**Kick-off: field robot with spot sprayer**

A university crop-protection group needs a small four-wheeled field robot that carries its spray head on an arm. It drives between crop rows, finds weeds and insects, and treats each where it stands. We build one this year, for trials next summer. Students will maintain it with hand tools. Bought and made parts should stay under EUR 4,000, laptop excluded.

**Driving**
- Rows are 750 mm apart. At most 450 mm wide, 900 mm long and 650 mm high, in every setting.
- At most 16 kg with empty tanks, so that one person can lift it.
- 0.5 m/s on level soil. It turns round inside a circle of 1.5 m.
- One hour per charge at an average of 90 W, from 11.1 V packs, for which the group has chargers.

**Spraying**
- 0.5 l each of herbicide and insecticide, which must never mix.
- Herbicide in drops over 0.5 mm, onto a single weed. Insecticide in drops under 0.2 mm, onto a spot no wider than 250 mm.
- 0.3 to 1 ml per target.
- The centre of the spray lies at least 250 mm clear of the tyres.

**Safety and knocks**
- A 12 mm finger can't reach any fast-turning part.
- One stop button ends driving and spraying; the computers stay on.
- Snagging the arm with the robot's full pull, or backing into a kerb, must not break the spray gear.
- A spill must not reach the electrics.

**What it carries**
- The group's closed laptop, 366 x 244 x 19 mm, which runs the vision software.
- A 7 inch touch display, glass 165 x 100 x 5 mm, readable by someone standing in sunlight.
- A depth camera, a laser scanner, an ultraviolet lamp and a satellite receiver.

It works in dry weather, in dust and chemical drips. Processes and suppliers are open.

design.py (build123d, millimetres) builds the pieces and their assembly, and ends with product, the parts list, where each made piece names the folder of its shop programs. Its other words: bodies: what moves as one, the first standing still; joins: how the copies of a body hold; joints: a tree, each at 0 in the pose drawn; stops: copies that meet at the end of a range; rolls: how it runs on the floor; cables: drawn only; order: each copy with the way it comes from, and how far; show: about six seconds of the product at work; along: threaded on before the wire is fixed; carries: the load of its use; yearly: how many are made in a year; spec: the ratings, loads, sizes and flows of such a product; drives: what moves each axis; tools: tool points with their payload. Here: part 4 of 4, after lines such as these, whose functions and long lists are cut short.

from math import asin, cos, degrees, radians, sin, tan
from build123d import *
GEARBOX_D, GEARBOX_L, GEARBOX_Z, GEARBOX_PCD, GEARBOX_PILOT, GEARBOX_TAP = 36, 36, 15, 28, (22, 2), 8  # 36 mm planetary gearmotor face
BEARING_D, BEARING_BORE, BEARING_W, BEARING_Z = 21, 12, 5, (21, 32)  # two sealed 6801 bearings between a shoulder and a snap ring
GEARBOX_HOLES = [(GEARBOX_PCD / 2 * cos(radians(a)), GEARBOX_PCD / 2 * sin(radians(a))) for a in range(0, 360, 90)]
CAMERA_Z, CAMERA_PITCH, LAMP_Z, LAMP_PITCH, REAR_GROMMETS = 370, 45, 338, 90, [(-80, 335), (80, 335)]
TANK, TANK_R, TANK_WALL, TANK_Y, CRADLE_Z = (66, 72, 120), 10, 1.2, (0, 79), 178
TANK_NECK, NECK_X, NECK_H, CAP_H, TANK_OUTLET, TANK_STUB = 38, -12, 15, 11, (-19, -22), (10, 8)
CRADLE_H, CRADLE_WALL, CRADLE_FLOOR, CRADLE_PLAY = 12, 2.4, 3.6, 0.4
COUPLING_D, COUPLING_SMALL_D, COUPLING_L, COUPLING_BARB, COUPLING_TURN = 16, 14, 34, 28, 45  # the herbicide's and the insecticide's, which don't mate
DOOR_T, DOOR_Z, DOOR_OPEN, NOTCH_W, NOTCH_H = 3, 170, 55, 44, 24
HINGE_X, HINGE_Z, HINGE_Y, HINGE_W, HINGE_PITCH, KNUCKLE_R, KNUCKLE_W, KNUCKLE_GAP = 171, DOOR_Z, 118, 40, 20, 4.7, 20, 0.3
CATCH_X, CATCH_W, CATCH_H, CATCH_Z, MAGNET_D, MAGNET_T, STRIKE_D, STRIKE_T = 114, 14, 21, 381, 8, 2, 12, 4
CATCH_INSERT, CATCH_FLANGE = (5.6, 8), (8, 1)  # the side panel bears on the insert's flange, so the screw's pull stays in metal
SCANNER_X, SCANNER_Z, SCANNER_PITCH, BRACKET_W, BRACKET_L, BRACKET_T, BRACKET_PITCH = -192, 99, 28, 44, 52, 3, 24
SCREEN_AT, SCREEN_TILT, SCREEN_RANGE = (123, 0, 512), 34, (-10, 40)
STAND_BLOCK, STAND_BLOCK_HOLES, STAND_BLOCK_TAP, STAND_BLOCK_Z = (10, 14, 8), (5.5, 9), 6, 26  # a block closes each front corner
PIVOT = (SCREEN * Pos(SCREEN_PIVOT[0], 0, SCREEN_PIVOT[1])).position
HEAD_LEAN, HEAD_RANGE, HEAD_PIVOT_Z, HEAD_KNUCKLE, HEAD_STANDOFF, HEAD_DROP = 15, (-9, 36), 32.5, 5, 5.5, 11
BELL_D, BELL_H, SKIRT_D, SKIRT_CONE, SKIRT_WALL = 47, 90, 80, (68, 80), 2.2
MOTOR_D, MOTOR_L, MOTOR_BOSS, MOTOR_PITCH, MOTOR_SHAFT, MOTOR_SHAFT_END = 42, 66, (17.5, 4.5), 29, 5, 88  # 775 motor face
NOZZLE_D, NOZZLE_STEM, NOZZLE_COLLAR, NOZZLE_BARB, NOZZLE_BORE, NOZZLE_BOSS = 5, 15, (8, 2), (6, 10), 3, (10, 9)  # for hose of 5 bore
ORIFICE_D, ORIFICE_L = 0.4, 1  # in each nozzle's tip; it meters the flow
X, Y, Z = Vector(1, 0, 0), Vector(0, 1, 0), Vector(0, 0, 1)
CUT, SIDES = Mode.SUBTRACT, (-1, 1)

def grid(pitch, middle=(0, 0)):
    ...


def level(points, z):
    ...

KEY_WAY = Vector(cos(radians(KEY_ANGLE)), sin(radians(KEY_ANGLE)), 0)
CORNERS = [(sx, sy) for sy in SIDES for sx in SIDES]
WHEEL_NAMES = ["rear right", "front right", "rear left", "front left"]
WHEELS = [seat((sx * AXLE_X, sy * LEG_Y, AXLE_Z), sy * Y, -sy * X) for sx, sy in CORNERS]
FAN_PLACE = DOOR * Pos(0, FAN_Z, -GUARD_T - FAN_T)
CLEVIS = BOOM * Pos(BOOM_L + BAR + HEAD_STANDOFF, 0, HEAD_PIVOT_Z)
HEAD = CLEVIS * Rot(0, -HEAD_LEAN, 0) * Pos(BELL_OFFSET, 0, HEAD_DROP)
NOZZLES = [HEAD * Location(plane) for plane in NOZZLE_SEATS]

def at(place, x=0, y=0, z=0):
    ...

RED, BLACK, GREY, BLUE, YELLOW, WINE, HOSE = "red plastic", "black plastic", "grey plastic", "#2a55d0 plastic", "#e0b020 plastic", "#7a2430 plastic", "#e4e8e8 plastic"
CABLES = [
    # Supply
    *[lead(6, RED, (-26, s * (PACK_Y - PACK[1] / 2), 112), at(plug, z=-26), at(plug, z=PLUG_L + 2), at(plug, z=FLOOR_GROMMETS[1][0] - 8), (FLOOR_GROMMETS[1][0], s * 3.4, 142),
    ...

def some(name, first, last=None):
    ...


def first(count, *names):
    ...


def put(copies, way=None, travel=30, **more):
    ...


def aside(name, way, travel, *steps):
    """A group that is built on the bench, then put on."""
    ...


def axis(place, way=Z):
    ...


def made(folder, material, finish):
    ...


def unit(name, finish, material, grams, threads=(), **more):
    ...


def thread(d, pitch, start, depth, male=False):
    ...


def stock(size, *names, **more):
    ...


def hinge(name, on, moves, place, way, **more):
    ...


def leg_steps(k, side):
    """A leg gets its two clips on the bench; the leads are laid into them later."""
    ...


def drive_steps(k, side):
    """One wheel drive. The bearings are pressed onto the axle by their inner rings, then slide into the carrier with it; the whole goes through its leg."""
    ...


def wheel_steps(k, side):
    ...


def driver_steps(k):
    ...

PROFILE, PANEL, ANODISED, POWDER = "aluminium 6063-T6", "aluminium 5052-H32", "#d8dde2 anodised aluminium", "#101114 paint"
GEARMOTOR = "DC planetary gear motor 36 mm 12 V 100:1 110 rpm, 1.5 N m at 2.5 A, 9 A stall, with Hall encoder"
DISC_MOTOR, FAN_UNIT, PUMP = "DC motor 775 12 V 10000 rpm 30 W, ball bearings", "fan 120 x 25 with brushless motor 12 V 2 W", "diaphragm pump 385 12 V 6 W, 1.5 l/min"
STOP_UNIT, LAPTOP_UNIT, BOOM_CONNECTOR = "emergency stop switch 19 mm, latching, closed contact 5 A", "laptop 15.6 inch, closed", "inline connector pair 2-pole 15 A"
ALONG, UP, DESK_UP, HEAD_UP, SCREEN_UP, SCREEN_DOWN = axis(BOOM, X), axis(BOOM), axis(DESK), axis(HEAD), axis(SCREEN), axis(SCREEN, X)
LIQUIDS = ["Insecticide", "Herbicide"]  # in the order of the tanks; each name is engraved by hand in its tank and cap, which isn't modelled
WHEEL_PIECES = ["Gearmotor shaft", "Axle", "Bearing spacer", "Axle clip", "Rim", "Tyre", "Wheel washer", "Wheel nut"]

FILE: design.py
product = {
    "name": "Field robot with spot-spraying boom",
    "yearly": 1,
    "pieces": {
        "Cross bar": made("cross_bar", PROFILE, ANODISED), "Rail": made("rail", PROFILE, ANODISED), "Post": made("post", PROFILE, ANODISED),
        "Boom": made("boom", PROFILE, ANODISED), "Head post": made("head_post", PROFILE, ANODISED), "Heat sink": made("heat_sink", PROFILE, "#202226 anodised aluminium"),
        "Taper washer": made("taper_washer", "aluminium 6061-T6", "aluminium"),
        "Leg": made("leg", "mild steel S235", "#4a362c paint"), "Bearing carrier": made("bearing_carrier", "aluminium 6061-T6", "aluminium"),
        "Axle": made("axle", "stainless steel 303", "stainless steel"), "Bearing spacer": made("bearing_spacer", "aluminium 6061-T6", "aluminium"),
        "Rim": made("rim", "aluminium 6061-T6", "#1d3fae anodised aluminium"),
        "Battery tray": made("battery_tray", PANEL, POWDER), "Floor": made("floor", PANEL, "aluminium"), "Shelf": made("shelf", PANEL, "aluminium"),
        "Side panel": made("side_panel", PANEL, POWDER), "Rear wall": made("rear_wall", PANEL, POWDER), "Roof": made("roof", PANEL, POWDER),
        "Scanner bracket": made("scanner_bracket", PANEL, POWDER), "Screen stand": made("screen_stand", PANEL, POWDER), "Boom tray": made("boom_tray", PANEL, POWDER),
        "Skid plate": made("skid_plate", PANEL, POWDER), "Door": made("door", PANEL, POWDER), "Fan ring": made("fan_ring", "acrylic", "#55585c plastic"), "Fan guard": made("fan_guard", "acrylic", "clear"),
        "Frame leaf": made("frame_leaf", "PA12", "#22242a plastic"), "Door leaf": made("door_leaf", "PA12", "#22242a plastic"),
        "Catch block": made("catch_block", "PETG", BLACK), "Tank cradle": made("tank_cradle", "PETG", BLACK), "Laptop wedge": made("laptop_wedge", "PETG", BLACK),
        "Button box": made("button_box", "PETG", "#69727f plastic"), "Box base": made("box_base", "PETG", "#14161c plastic"),
        "Screen case": made("screen_case", "PA12", "#1a1c22 plastic"), "Screen hood": made("screen_hood", "PA12", "#1a1c22 plastic"),
        "Pump collar": made("pump_collar", "PETG", BLACK),
        "Clevis": made("clevis", "aluminium 6061-T6", "#14161c anodised aluminium"), "Bell": made("bell", "PA12", "#14161c plastic"), "Disc guard": made("disc_guard", "PA12", "#14161c plastic"),
        "Disc": made("disc", "acetal (POM)", BLACK), "Nozzle": made("nozzle", "stainless steel 303", "stainless steel"),
        "Driver board": made("driver_board", "FR4", "#2a6fc0 plastic"), "Control board": made("control_board", "FR4", "green plastic"),
        "Thermal pad": made("thermal_pad", "silicone", "grey rubber"),
        "Gearmotor": unit(GEARMOTOR, "zinc steel", "steel", 280, [thread(3, 0.5, point, -GEARBOX_TAP) for point in level(GEARBOX_HOLES, GEARBOX_Z)]),
        "Encoder cap": unit(GEARMOTOR, "white plastic", "ABS", 10), "Gearmotor shaft": unit(GEARMOTOR, "steel", "steel", 10),
        "Tyre": unit("knobbed tyre 125 x 56 with foam insert, 2.2 inch bead", "black rubber", "rubber", 125),
        **stock("BEARING 6801", "Bearing outer ring", "Bearing inner ring"),
        **{name: unit(f"{kind} x 1 without lugs, stainless", "stainless steel", "stainless spring steel 301", grams, flexible=True)
           for name, kind, grams in (("Circlip", "internal snap ring for bore 21", 0.7), ("Axle clip", "external snap ring for shaft 12", 0.5))},
        "Battery": unit("LiPo battery 3S 11.1 V 6 Ah with protection and thermistor", "#5b9be0 plastic", "PVC", 420),
        "Battery strap": unit("hook-and-loop strap 20 x 250", "black fabric", "fabric", 5), "Foam pad": unit("adhesive foam pad 150 x 48 x 3", "black foam", "EVA foam", 2),
        "Battery plug": unit("keyed inline connector pair XT60, 2-pole 60 A", "yellow plastic", "PA6", 8),
        "Fuse block": unit("fuse block with 4 blade fuses on one plus stud and a negative bar, 30 A a way", BLACK, "PA6", 55),
        "Stop relay": unit("automotive changeover relay 12 V 40 A with tab", BLACK, "PA6", 35), "Brake relay": unit("relay 12 V with tab, two changeover contacts 10 A", BLACK, "PA6", 40),
        "Door contact": unit("adhesive magnetic door contact 12 V 1 A, closed by its magnet", BLACK, "ABS", 4), "Contact magnet": unit("adhesive magnet for a door contact", BLACK, "ABS", 5),
        "Tank": unit("translucent tank 0.5 l with 80 mesh strainer and M10 x 1 outlet", "white plastic", "HDPE", 55,
                     [thread(TANK_NECK, 3, (NECK_X, 0, TANK[2] + NECK_H), -CAP_H, True), thread(TANK_STUB[0], 1, (*TANK_OUTLET, 0), -TANK_STUB[1], True)]),
        "Tank cap": unit("vented screw cap 38 mm", "yellow plastic", "PP", 6, [thread(TANK_NECK, 3, (0, 0, 0), -CAP_H)]),
        **{f"{liquid} coupling": unit(f"valved quick coupling {d} mm, M10 x 1 to an elbow for 5 mm hose, FKM seals", "white plastic", "PP", grams, [thread(TANK_STUB[0], 1, (0, 0, 0), -TANK_STUB[1] - 1)])
           for liquid, d, grams in zip(LIQUIDS, (COUPLING_SMALL_D, COUPLING_D), (8, 10))},
        "Tank strap": unit("hook-and-loop strap 20 x 350", "black fabric", "fabric", 6), **{name: unit("P-clip 7 mm for M4", BLACK, "PA6", 1) for name in ("Hose clip", "Lead clip")},
        "Motor tie": unit("cable tie 3.6 x 200", BLACK, "PA6", 0.6),
        **{name: unit("cable tie 3.6 x 100", finish, "PA6", 0.1) for name, finish in (("Valve tie", "#1c2c2c plastic"), ("Pump tie", "white plastic"), ("Nozzle tie", "white plastic"), ("Tank tie", "white plastic"))},
        "USB hub": unit("powered USB hub, 4 ports, 5 V 2 A, with flanges", BLACK, "ABS", 45),
        "Computer": unit("single-board computer 85 x 56, 5 V 7 W", "green plastic", "FR4", 50), "Converter": unit("DC converter 12 V to 5 V 5 A, potted", BLACK, "ABS", 45),
        "Depth camera": unit("stereo depth camera 90 x 25 x 25, USB 5 V", "aluminium", "aluminium", 72, [thread(3, 0.5, (s * CAMERA_PITCH / 2, 0, 0), 6) for s in SIDES]),
        "Ultraviolet lamp": unit("ultraviolet LED lamp 395 nm 12 V 6 W", "#30284a paint", "aluminium", 70, [thread(4, 0.7, (s * LAMP_PITCH / 2, 0, 0), 8) for s in SIDES]),
        "Laser scanner": unit("laser scanner 12 m, USB 5 V", BLACK, "ABS", 47, [thread(3, 0.5, point, 7) for point in level(grid((SCANNER_PITCH, SCANNER_PITCH)), 0)]),
        "Boom camera": unit("wide-angle camera, USB 5 V", BLACK, "ABS", 25), "Receiver": unit("satellite receiver with inertial sensor, USB 5 V", "#20242c plastic", "FR4", 30),
        "Main switch": unit("toggle switch 12 V 30 A, M12", "chrome", "brass", 25, [thread(12, 1, (0, 0, 0), -26, True)]),
        "Fuse holder": unit("panel fuse holder with fuse 30 A, M15", BLACK, "PBT-GF30", 18, [thread(15, 1, (0, 0, 0), -36, True)]),
        "Charging socket": unit("charging socket 12.6 V 5 A, M8", "chrome", "brass", 5, [thread(8, 1, (0, 0, 0), -14, True)]),
        **{name: unit(f"panel nut M{d} x 1", "chrome", "brass", round(d / 7, 1), [thread(d, 1, (0, 0, 0), 2.5)])
           for name, d in (("Switch nut", 12), ("Fuse nut", 15), ("Socket nut", 8), ("Stop nut", 19), ("Button nut", 12))},
        "Stop switch": unit(STOP_UNIT, "chrome", "stainless steel", 35, [thread(19, 1, (0, 0, 0), -40, True)]), "Stop mushroom": unit(STOP_UNIT, "#c01424 paint", "aluminium", 12),
        **{name: unit(f"push button 12 mm, {colour}, 1 A", BLACK, "PA6", 5, [thread(12, 1, (0, 0, 0), -20, True)]) for name, colour in (("Start button", "green"), ("Halt button", "red"))},
        "Green cap": unit("push button 12 mm, green, 1 A", "#12935a plastic", "PA6", 1), "Red cap": unit("push button 12 mm, red, 1 A", "#d8283c plastic", "PA6", 1),
        "Fan frame": unit(FAN_UNIT, BLACK, "PBT-GF30", 85), "Fan rotor": unit(FAN_UNIT, "#7d838a plastic", "PC", 40),

        "Laptop base": unit(LAPTOP_UNIT, "#15171c plastic", "ABS", 1250), "Laptop lid": unit(LAPTOP_UNIT, "#323d50 plastic", "ABS", 500),
        "Laptop tape": unit("adhesive hook-and-loop pad 90 x 18", BLACK, "PA6", 2), "Box tape": unit("adhesive hook-and-loop pad 100 x 50", BLACK, "PA6", 5),
        "Display": unit("touch display 7 inch 5 V 3 W", "#8fb0dc plastic", "glass", 230), "Video plug": unit("HDMI plug", "#3a4658 plastic", "PVC", 8),
        "Pump motor": unit(PUMP, "zinc steel", "steel", 69), "Pump cap": unit(PUMP, "#eef0e6 plastic", "PA6", 3), "Pump head": unit(PUMP, "#eef0e6 plastic", "PP", 35),
        "Check valve": unit("inline check valve for 5 mm hose, opens at 0.07 bar", "#9fb0b4 plastic", "PP", 3),
        "Boom plug": unit(BOOM_CONNECTOR, "#d23c50 plastic", "PVC", 3), "Boom socket": unit(BOOM_CONNECTOR, "#3cc0a0 plastic", "PVC", 3),
        "Disc motor": unit(DISC_MOTOR, "zinc steel", "steel", 326, [thread(4, 0.7, (s * MOTOR_PITCH / 2, 0, -MOTOR_L), 6) for s in SIDES]),
        "Disc shaft": unit(DISC_MOTOR, "stainless steel", "stainless steel", 14), "Shaft seal": unit("lip seal 5 x 16 x 5 FKM", "black rubber", "rubber FKM", 2),
        "Shaft cap": unit("push-on cap for a 15 mm boss", BLACK, "PVC", 1),
        "Sealing washer": unit("bonded sealing washer 4.1 x 7.2 x 1, FKM lip", "stainless steel", "stainless steel", 0.2),
        "Corner bracket": unit("cast corner bracket for 20 mm T-slot", "aluminium", "aluminium", 6), "Joining plate": unit("two-hole joining plate for 20 mm T-slot", "aluminium", "aluminium", 5),
        "Catch insert": unit("flanged heat-set insert M4 x 8, flange 8 x 1", "brass", "brass", 1, [thread(4, 0.7, (0, 0, 0), -CATCH_INSERT[1])]),
        "Stand block": unit("panel corner block 10 x 14 x 8, two M3", "#202226 anodised aluminium", "aluminium", 3,
                            [{**thread(3, 0.5, start, 0), "to": list(Vector(start) - way * STAND_BLOCK_TAP)} for start, way in (((0, -STAND_BLOCK_HOLES[1], 0), X), ((-STAND_BLOCK_HOLES[0], 0, 0), Y))]),
        "Strike": unit("steel strike disc 12 x 4, M3", "zinc steel", "steel", 3, [thread(3, 0.5, (0, 0, 0), STRIKE_T)]),
        **{name: unit("slit cable grommet 20 x 16", "black rubber", "rubber", 1) for name in ("Floor grommet", "Shelf grommet", "Wall grommet", "Roof grommet")},
        **{name: unit(f"spring-ball T-slot nut M{d} for slot 6", "zinc steel", "steel", 2, [thread(d, pitch, (0, 0, -0.8), -4.2)]) for d, pitch, names in (
            (4, 0.7, ("Rail nut M4", "Bar nut M4", "Post nut", "Boom nut M4", "Clevis nut")), (5, 0.8, ("Rail nut M5", "Bar nut M5", "Boom nut M5"))) for name in names},
        **stock("ISO7380 M3x6", "Driver screw", "Control screw", "Camera screw"), **stock("ISO7380 M3x8", "Sink screw", "Carrier screw", "Scanner screw"),
        **stock("ISO7380 M3x16", "Collar screw", finish="blackened steel"), **stock("ISO7380 M4x6", "Tray screw", "Floor screw", "Hose clip screw", "Lead clip screw"),
        **stock("ISO7380 M4x6", "Wall screw", "Side screw", "Roof screw", finish="blackened steel"), **stock("ISO7380 M3x6", "Strike screw", finish="blackened steel"),
        **stock("ISO7380 M4x8", "Bracket screw", "Skid screw", "Relay screw", "Converter screw", "Hub screw", "Cradle screw", "Lamp screw", "Screen screw", "Boom camera screw"),
        **stock("ISO7380 M4x10", "Block screw", "Wedge screw", "Clevis screw", "Disc motor screw"), **stock("ISO7380 M4x12", "Stand screw"),
        **stock("ISO7380 M3x6", "Stand front screw", finish="stainless steel"), **stock("ISO7380 M3x6", "Stand cheek screw", finish="blackened steel"),
        **stock("ISO7380 M4x12", "Hinge screw", finish="blackened steel"), **stock("ISO7380 M4x16", "Leaf screw", finish="blackened steel"),
        **stock("ISO7380 M4x40", "Fan screw", finish="blackened steel"),
        **stock("ISO7380 M5x8", "Leg screw", "Corner screw", "Boom tray screw", "Joining screw"), **stock("ISO7380 M5x12", "Shelf screw"),
        **stock("ISO4762 M5x30", "Rail screw", "Post screw", "Head post screw"), **stock("ISO7380 M5x40", "Boom screw"),
        **stock("ISO7380 M3x30", "Gearmotor screw"), **stock("ISO4026 M3x6", "Disc screw", finish="stainless steel"),
        **stock("ISO4762 M2.5x6", "Computer screw"), **stock("ISO4762 M3x45", "Hinge pin", finish="blackened steel"), **stock("ISO4762 M4x30", "Tilt screw", finish="blackened steel"),
        **stock("TAPPING 2.9x9.5", "Box screw", "Receiver screw", "Hood screw"), **stock("TAPPING 2.9x9.5", "Guard screw", finish="stainless steel"),
        **stock("ISO10511 M3", "Hinge nut"), **stock("ISO10511 M4", "Wheel nut", "Tilt nut", "Leaf nut", "Fan nut"), **stock("ISO7089 M4", "Wheel washer", "Tilt washer"), **stock("NYLON M4", "Friction washer", "Lug washer"),
        **stock("CLINCH M4", "Floor nut", "Shelf nut", "Wall nut", "Roof nut"), **stock("INSERT M4x6", "Screen insert"), **stock("MAGNET 8x2", "Magnet"),
        **stock("STANDOFF M3x30", "Driver standoff", finish="brass"), **stock("STANDOFF M3x8", "Control standoff"), **stock("STANDOFF M2.5x8", "Computer standoff"),
    },
    "bodies": {
        "chassis": ["Cross bar-1"],
        **{f"{name} wheel": [f"{piece}-{k}" for piece in WHEEL_PIECES] + some("Bearing inner ring", 2 * k - 1, 2 * k) for k, name in enumerate(WHEEL_NAMES, 1)},
        "door": first(1, "Door", "Fan ring", "Fan frame", "Stop switch", "Stop mushroom", "Stop nut", "Contact magnet") + first(2, "Fan guard", "Door leaf", "Strike", "Strike screw")
        + first(4, "Leaf screw", "Leaf nut", "Fan screw", "Fan nut"),
        "fan rotor": ["Fan rotor-1"],
        "screen": first(1, "Screen case", "Display", "Video plug", "Screen hood") + first(4, "Hood screw", "Screen insert", "Friction washer", "Screen screw"),
        "head": first(1, "Bell", "Disc motor", "Shaft cap", "Shaft seal", "Disc guard") + first(2, "Disc motor screw", "Sealing washer", "Lug washer", "Nozzle", "Nozzle tie") + first(3, "Guard screw"),
        "disc": first(1, "Disc shaft", "Disc", "Disc screw"),
    },
    "joins": [
        *[[f"Tyre-{k}", f"Rim-{k}", "glue"] for k in range(1, 5)],
        *[[f"Battery strap-{k}", other, "tie"] for k in range(1, 5) for other in (f"Battery-{(k + 1) // 2}", "Battery tray-1")],  # closed by hook and loop
        # Each tank stands in its cradle, and its strap, which runs behind the back plate, keeps it there
        *[[f"{a}-{k}", f"{b}-{k}", how] for k in (1, 2) for a, b, how in (("Tank", "Tank cradle", "rests"), ("Tank strap", "Tank", "tie"))],
        *[[copy, "Rear wall-1", "press"] for copy in first(4, "Wall nut")],
        *[[copy, "Floor-1", "press"] for copy in first(9, "Floor nut") + first(8, "Driver standoff")],
        *[[copy, "Boom tray-1", "press"] for copy in some("Driver standoff", 9, 20)],
        *[[copy, "Shelf-1", "press"] for copy in first(4, "Shelf nut", "Control standoff", "Computer standoff")],
        *[[f"Roof nut-{k}", panel, "press"] for panel, nuts in (("Side panel-1", (1, 5, 6)), ("Side panel-2", (2, 7, 8)), ("Rear wall-1", (3, 4))) for k in nuts],
        *[[copy, plate, "snap"] for name, count, plate in (("Floor grommet", 3, "Floor-1"), ("Shelf grommet", 5, "Shelf-1"), ("Wall grommet", 2, "Rear wall-1"), ("Roof grommet", 2, "Roof-1"))
          for copy in first(count, name)],
        # The inserts are knurled and melted in
        *[[f"Catch insert-{k}", f"Catch block-{(k + 1) // 2}", "press"] for k in range(1, 5)], *[[copy, "Screen case-1", "press"] for copy in first(4, "Screen insert")],
        # Each tape is a hook and a loop half, glued to one side each: laptop and box lift off by hand
        *[[f"{a}-{k}", b.format(k), "glue"] for k in (1, 2) for a, b in (("Magnet", "Catch block-{}"), ("Foam pad", "Battery tray-1"), ("Laptop tape", "Laptop wedge-{}"), ("Laptop tape", "Laptop base-1"), ("Nozzle", "Bell-1"))],
        *[[f"Pump collar-{k}", f"Pump motor-{(k + 1) // 2}", "clamp"] for k in range(1, 5)],
        *[[f"Pump tie-{k}", f"Pump head-{(k + 1) // 2}", "tie"] for k in range(1, 5)],  # over the hose on its barb
        *[[f"Nozzle tie-{k}", f"Nozzle-{k}", "tie"] for k in (1, 2)], *[[f"Tank tie-{k}", f"{liquid} coupling-1", "tie"] for k, liquid in enumerate(LIQUIDS, 1)],
        *[[f"Motor tie-{k}", f"Gearmotor-{(k + 1) // 2}", "tie"] for k in range(1, 9)],
        ["Box tape-1", "Laptop lid-1", "glue"], ["Box tape-1", "Box base-1", "glue"], ["Fan ring-1", "Door-1", "glue"], ["Shaft seal-1", "Bell-1", "press"], ["Shaft cap-1", "Disc motor-1", "press"],
        ["Door contact-1", "Roof-1", "glue"], ["Contact magnet-1", "Door-1", "glue"],
    ],
    "joints": [  # head and screen are set by hand
        *[hinge(f"{name} wheel", "chassis", f"{name} wheel", at(place, z=BEARING_Z[1]), Y) for name, place in zip(WHEEL_NAMES, WHEELS)],
        hinge("head tilt", "chassis", "head", CLEVIS.position, -Y, range=list(HEAD_RANGE), holds_by=["Lug washer-1", "Clevis-1"]),
        hinge("disc", "head", "disc", at(HEAD, z=-MOTOR_L), HEAD_UP),
        hinge("screen tilt", "chassis", "screen", PIVOT, Y, range=list(SCREEN_RANGE), holds_by=["Friction washer-3", "Screen stand-1"]),
        hinge("door", "chassis", "door", (HINGE_X, 0, HINGE_Z), Y, range=[0, DOOR_OPEN], holds_by="hand"),  # pulled by its finger notch; two magnets hold it shut
        hinge("fan", "door", "fan rotor", at(FAN_PLACE, z=10), X),
    ],
    "stops": [
        *[{"joint": "head tilt", "at": end, "between": ["Bell-1", other]} for end, other in zip(HEAD_RANGE, ("Clevis-1", "Head post-1"))],
        *[{"joint": "screen tilt", "at": end, "between": ["Screen screw-3", "Screen stand-1"]} for end in SCREEN_RANGE],
        {"joint": "door", "at": 0, "between": ["Strike-1", "Magnet-1"]}, {"joint": "door", "at": DOOR_OPEN, "between": ["Door leaf-1", "Frame leaf-1"]},
    ],
    "drives": [  # the bought units' ratings at 12 V; the peaks of wheels and disc are what the drivers' current limits allow
        *[{"joint": f"{name} wheel", "by": [f"Gearmotor-{k}", f"Gearmotor shaft-{k}"], "rated": 1.5, "peak": 2.6, "speed": 660} for k, name in enumerate(WHEEL_NAMES, 1)],
        {"joint": "disc", "by": ["Disc motor-1", "Disc shaft-1"], "rated": 0.025, "peak": 0.04, "speed": 60000},
        {"joint": "fan", "by": ["Fan frame-1", "Fan rotor-1"], "rated": 0.005, "peak": 0.01, "speed": 9000},
    ],
    "tools": [{"on": "Bell-1", "at": list(at(HEAD, z=-BELL_H)), "payload_kg": 0.02}],  # the liquid in the nozzles and on the disc
    "carries": [{"on": [tank], "newtons": 5} for tank in first(2, "Tank")],
    "rolls": {"along": [1, 0, 0], "wheels": [[f"{name} wheel", f"Tyre-{k}"] for k, name in enumerate(WHEEL_NAMES, 1)]},
    "cables": CABLES,
    "order": [  # screws in metal threads without a locknut, and all set screws, get thread-locking compound
        put("Cross bar-1"), put(first(2, "Rail"), X), put(first(4, "Rail nut M5") + first(10, "Rail nut M4"), X, 300), put("Cross bar-2", X),
        put(first(10, "Bar nut M5") + first(16, "Bar nut M4"), Y, 320), put(some("Rail screw", 1, 2), -X, 45), put(some("Rail screw", 3, 4), X, 45),
        *aside("boom", X, 30, put("Boom-1"), put(first(5, "Boom nut M5") + first(2, "Boom nut M4"), ALONG, 290), put("Corner bracket-1", -Y), put("Corner bracket-2", Y),
               put("Corner screw-3", -Y), put("Corner screw-4", Y)), put(some("Corner screw", 1, 2), X),
        put("Taper washer-1", -X), put("Boom screw-1", -ALONG, 45),
        *[step for k, (_, side) in enumerate(CORNERS, 1) for step in leg_steps(k, side)],
        put(first(4, "Hose clip"), -Z), put(first(12, "Leg screw") + first(4, "Hose clip screw"), -Z), *[step for k, (_, side) in enumerate(CORNERS, 1) for step in drive_steps(k, side)],
        *aside("battery box", -Z, 90, put("Battery tray-1"), put(first(2, "Foam pad"), Z, 70), put(first(2, "Battery", "Battery plug"), Z, 70), put(first(4, "Battery strap"), in_place="tied")), put(first(4, "Tray screw"), -Z),
        *aside("floor", Z, 30, put("Floor-1"), put(first(9, "Floor nut") + first(8, "Driver standoff"), -Z, 40), put(first(3, "Floor grommet"), Z)), put(first(10, "Floor screw"), Z),
        put(first(4, "Post"), Z), put(first(4, "Post screw"), -Z, 45), put(first(12, "Post nut"), Z, 140),
        put(first(3, "Fuse block") + first(2, "Brake relay") + ["Stop relay-1"], Z), put(first(6, "Block screw") + first(3, "Relay screw"), Z), *driver_steps(1), *driver_steps(2),
        *aside("shelf", Z, 30, put("Shelf-1"), put(first(4, "Shelf nut", "Control standoff", "Computer standoff"), -Z), put(first(5, "Shelf grommet"), Z),
               put(first(1, "Control board", "Computer", "Converter", "USB hub"), Z), put(first(4, "Control screw", "Computer screw") + first(2, "Converter screw", "Hub screw"), Z)),
        put(first(4, "Shelf screw"), Z),
        *aside("rear wall", -X, 50, put("Rear wall-1"), put(some("Roof nut", 3, 4), -Z, 8), put(first(4, "Wall nut"), X),
               put(first(2, "Wall grommet") + first(1, "Depth camera", "Ultraviolet lamp", "Main switch", "Fuse holder", "Charging socket"), -X, 45),
               put(first(2, "Camera screw", "Lamp screw") + first(1, "Switch nut", "Fuse nut", "Socket nut"), X, 45)), put(first(4, "Wall screw"), -X),
        put("Scanner bracket-1", -X), put(first(2, "Bracket screw"), -X), put("Skid plate-1", -X, 50), put(first(2, "Skid screw"), -Z), put("Laser scanner-1", -X, 50), put(first(4, "Scanner screw"), -Z),
        put(first(2, "Tank cradle"), -X), put(first(4, "Cradle screw"), -X),
        *[step for k in (1, 2) for step in ({"group": f"tank {k}", "steps": [put(f"Tank-{k}"), put(f"Tank cap-{k}", Z),
                                                                                 put(f"{LIQUIDS[k - 1]} coupling-1", -Z)]},
                                            put(f"@tank {k}", path=[[0, 0, CRADLE_H], [-80, 0, 0]]))], put(first(2, "Tank strap"), in_place="tied"),
        *[step for k, s in enumerate(SIDES) for step in (
            *aside(f"side {k + 1}", s * Y, 100, put(f"Side panel-{k + 1}"), put([f"Roof nut-{k + 1}", *some("Roof nut", 5 + 2 * k, 6 + 2 * k)], -Z, 10)),
            put(some("Side screw", 4 * k + 1, 4 * k + 4), s * Y))],
        *aside("roof", Z, 30, put("Roof-1"), put(first(2, "Roof grommet"), Z), put("Door contact-1", -Z)), put(first(4, "Roof screw"), Z),
        *[step for k in (1, 2) for step in aside(f"catch {k}", X, 60, put(f"Catch block-{k}"), put(some("Catch insert", 2 * k - 1, 2 * k), Z), put(f"Magnet-{k}", X))],
        put("Screen stand-1", Z), put(first(4, "Stand screw"), Z), put(first(2, "Stand block"), Z, 50), put(first(2, "Stand front screw"), X),
        put("Stand cheek screw-1", -Y), put("Stand cheek screw-2", Y), put(first(2, "Laptop wedge"), Z), put(first(4, "Wedge screw"), Z),
        *aside("door", X, 60, put("Door-1"), put(first(2, "Door leaf") + first(1, "Fan ring", "Stop switch", "Stop mushroom"), X, 50), put(first(2, "Strike") + first(1, "Fan guard", "Stop nut", "Contact magnet"), -X, 50),
               put(first(1, "Fan frame", "Fan rotor"), -X), put("Fan guard-2", -X), put(first(4, "Leaf screw", "Fan screw") + first(2, "Strike screw"), X, 45), put(first(4, "Leaf nut", "Fan nut"), -X),
               put(first(2, "Frame leaf"), -Z), put("Hinge pin-1", -Y, 50), put("Hinge pin-2", Y, 50), put("Hinge nut-1", Y, 10), put("Hinge nut-2", -Y, 10)), put(first(4, "Hinge screw"), X),
        put("Boom camera-1", -UP), put(first(2, "Boom camera screw"), -UP),
        *aside("boom tray", UP, 30, put("Boom tray-1"), put(some("Driver standoff", 9, 20), -UP, 40)), put(first(2, "Boom tray screw") + first(4, "Pump collar"), UP),
        put(first(2, "Pump motor", "Pump cap", "Pump head"), ALONG, 60), put(first(8, "Collar screw"), UP), *driver_steps(3), *driver_steps(4), *driver_steps(5),
        put("Head post-1", ALONG), put("Head post screw-1", ALONG, 50), put(["Clevis nut-1", "Boom nut M5-6"], UP, 60), put("Clevis nut-2", -UP), put("Joining plate-1", Y), put(first(2, "Joining screw"), Y),
        put("Clevis-1", ALONG), put(first(2, "Clevis screw"), ALONG),
        *aside("head", ALONG, 40, put("Bell-1"), put(first(1, "Disc motor", "Disc shaft"), HEAD_UP, 100), put("Shaft cap-1", HEAD_UP), put(first(2, "Sealing washer") + ["Shaft seal-1"], -HEAD_UP),
               put(first(2, "Disc motor screw"), -HEAD_UP), put("Disc-1", -HEAD_UP), put("Disc screw-1", axis(HEAD, KEY_WAY), 50), *[put(f"Nozzle-{k}", axis(place), 35) for k, place in enumerate(NOZZLES, 1)],
               put("Disc guard-1", -HEAD_UP), put(first(3, "Guard screw"), -HEAD_UP), put("Lug washer-1", -Y), put("Lug washer-2", Y)),
        put("Tilt washer-1", -Y), put("Tilt washer-2", Y), put("Tilt screw-1", -Y, 35), put("Tilt nut-1", Y),
        put(first(2, "Check valve") + first(1, "Boom plug", "Boom socket"), Z), put(first(4, "Valve tie", "Pump tie") + first(2, "Nozzle tie", "Tank tie"), in_place="tied"),
        *aside("screen", Z, 60, put("Screen case-1"), put(["Screen insert-1", "Screen insert-3"], -Y), put(["Screen insert-2", "Screen insert-4"], Y), put("Display-1", SCREEN_UP),
               put("Screen hood-1", SCREEN_UP), put(some("Hood screw", 1, 2), -SCREEN_DOWN), put(some("Hood screw", 3, 4), SCREEN_DOWN), put("Video plug-1", -Y),
               put(["Friction washer-1", "Friction washer-3"], -Y), put(["Friction washer-2", "Friction washer-4"], Y)),
        put(["Screen screw-1", "Screen screw-3"], -Y), put(["Screen screw-2", "Screen screw-4"], Y),
        put(first(2, "Laptop tape"), DESK_UP), put(first(1, "Laptop base", "Laptop lid"), DESK_UP), put("Box tape-1", DESK_UP),
        *aside("button box", DESK_UP, 30, put("Button box-1"), put(first(1, "Start button", "Green cap", "Halt button", "Red cap"), DESK_UP), put(first(2, "Button nut"), -DESK_UP, 60),
               *aside("receiver", -DESK_UP, 30, put("Box base-1"), put("Receiver-1", DESK_UP), put(first(4, "Receiver screw"), DESK_UP)), put(first(4, "Box screw"), -DESK_UP)),
        *[step for k, (_, side) in enumerate(CORNERS, 1) for step in wheel_steps(k, side)],
    ],
    "show": [  # it works with the boom trailing: cameras first, then the disc
        {"move": {"roll": -300, "fan": 720}, "seconds": 1.5},
        {"move": {"head tilt": HEAD_RANGE[0], "disc": 1080, "fan": 1440}, "seconds": 1},
        {"move": {"roll": -600, "head tilt": 30, "disc": 2880, "fan": 2160}, "seconds": 1.5},
        {"move": {"screen tilt": 30, "door": 45, "head tilt": 0}, "seconds": 1.2},
        {"move": {"screen tilt": 0, "door": 0, "roll": -400}, "seconds": 1.2},
    ],
    "spec": {"grams": 12000, "volts": 11.1, "watts": 90, "run_hours": 1,
             "flows": [{"of": "water", "bar": 1, "in": list(at(place, z=NOZZLE_COLLAR[1] + NOZZLE_BARB[1] - 1)), "out": list(at(place, z=ORIFICE_L / 2 - NOZZLE_STEM)), "bore": ORIFICE_D} for place in NOZZLES]},
}
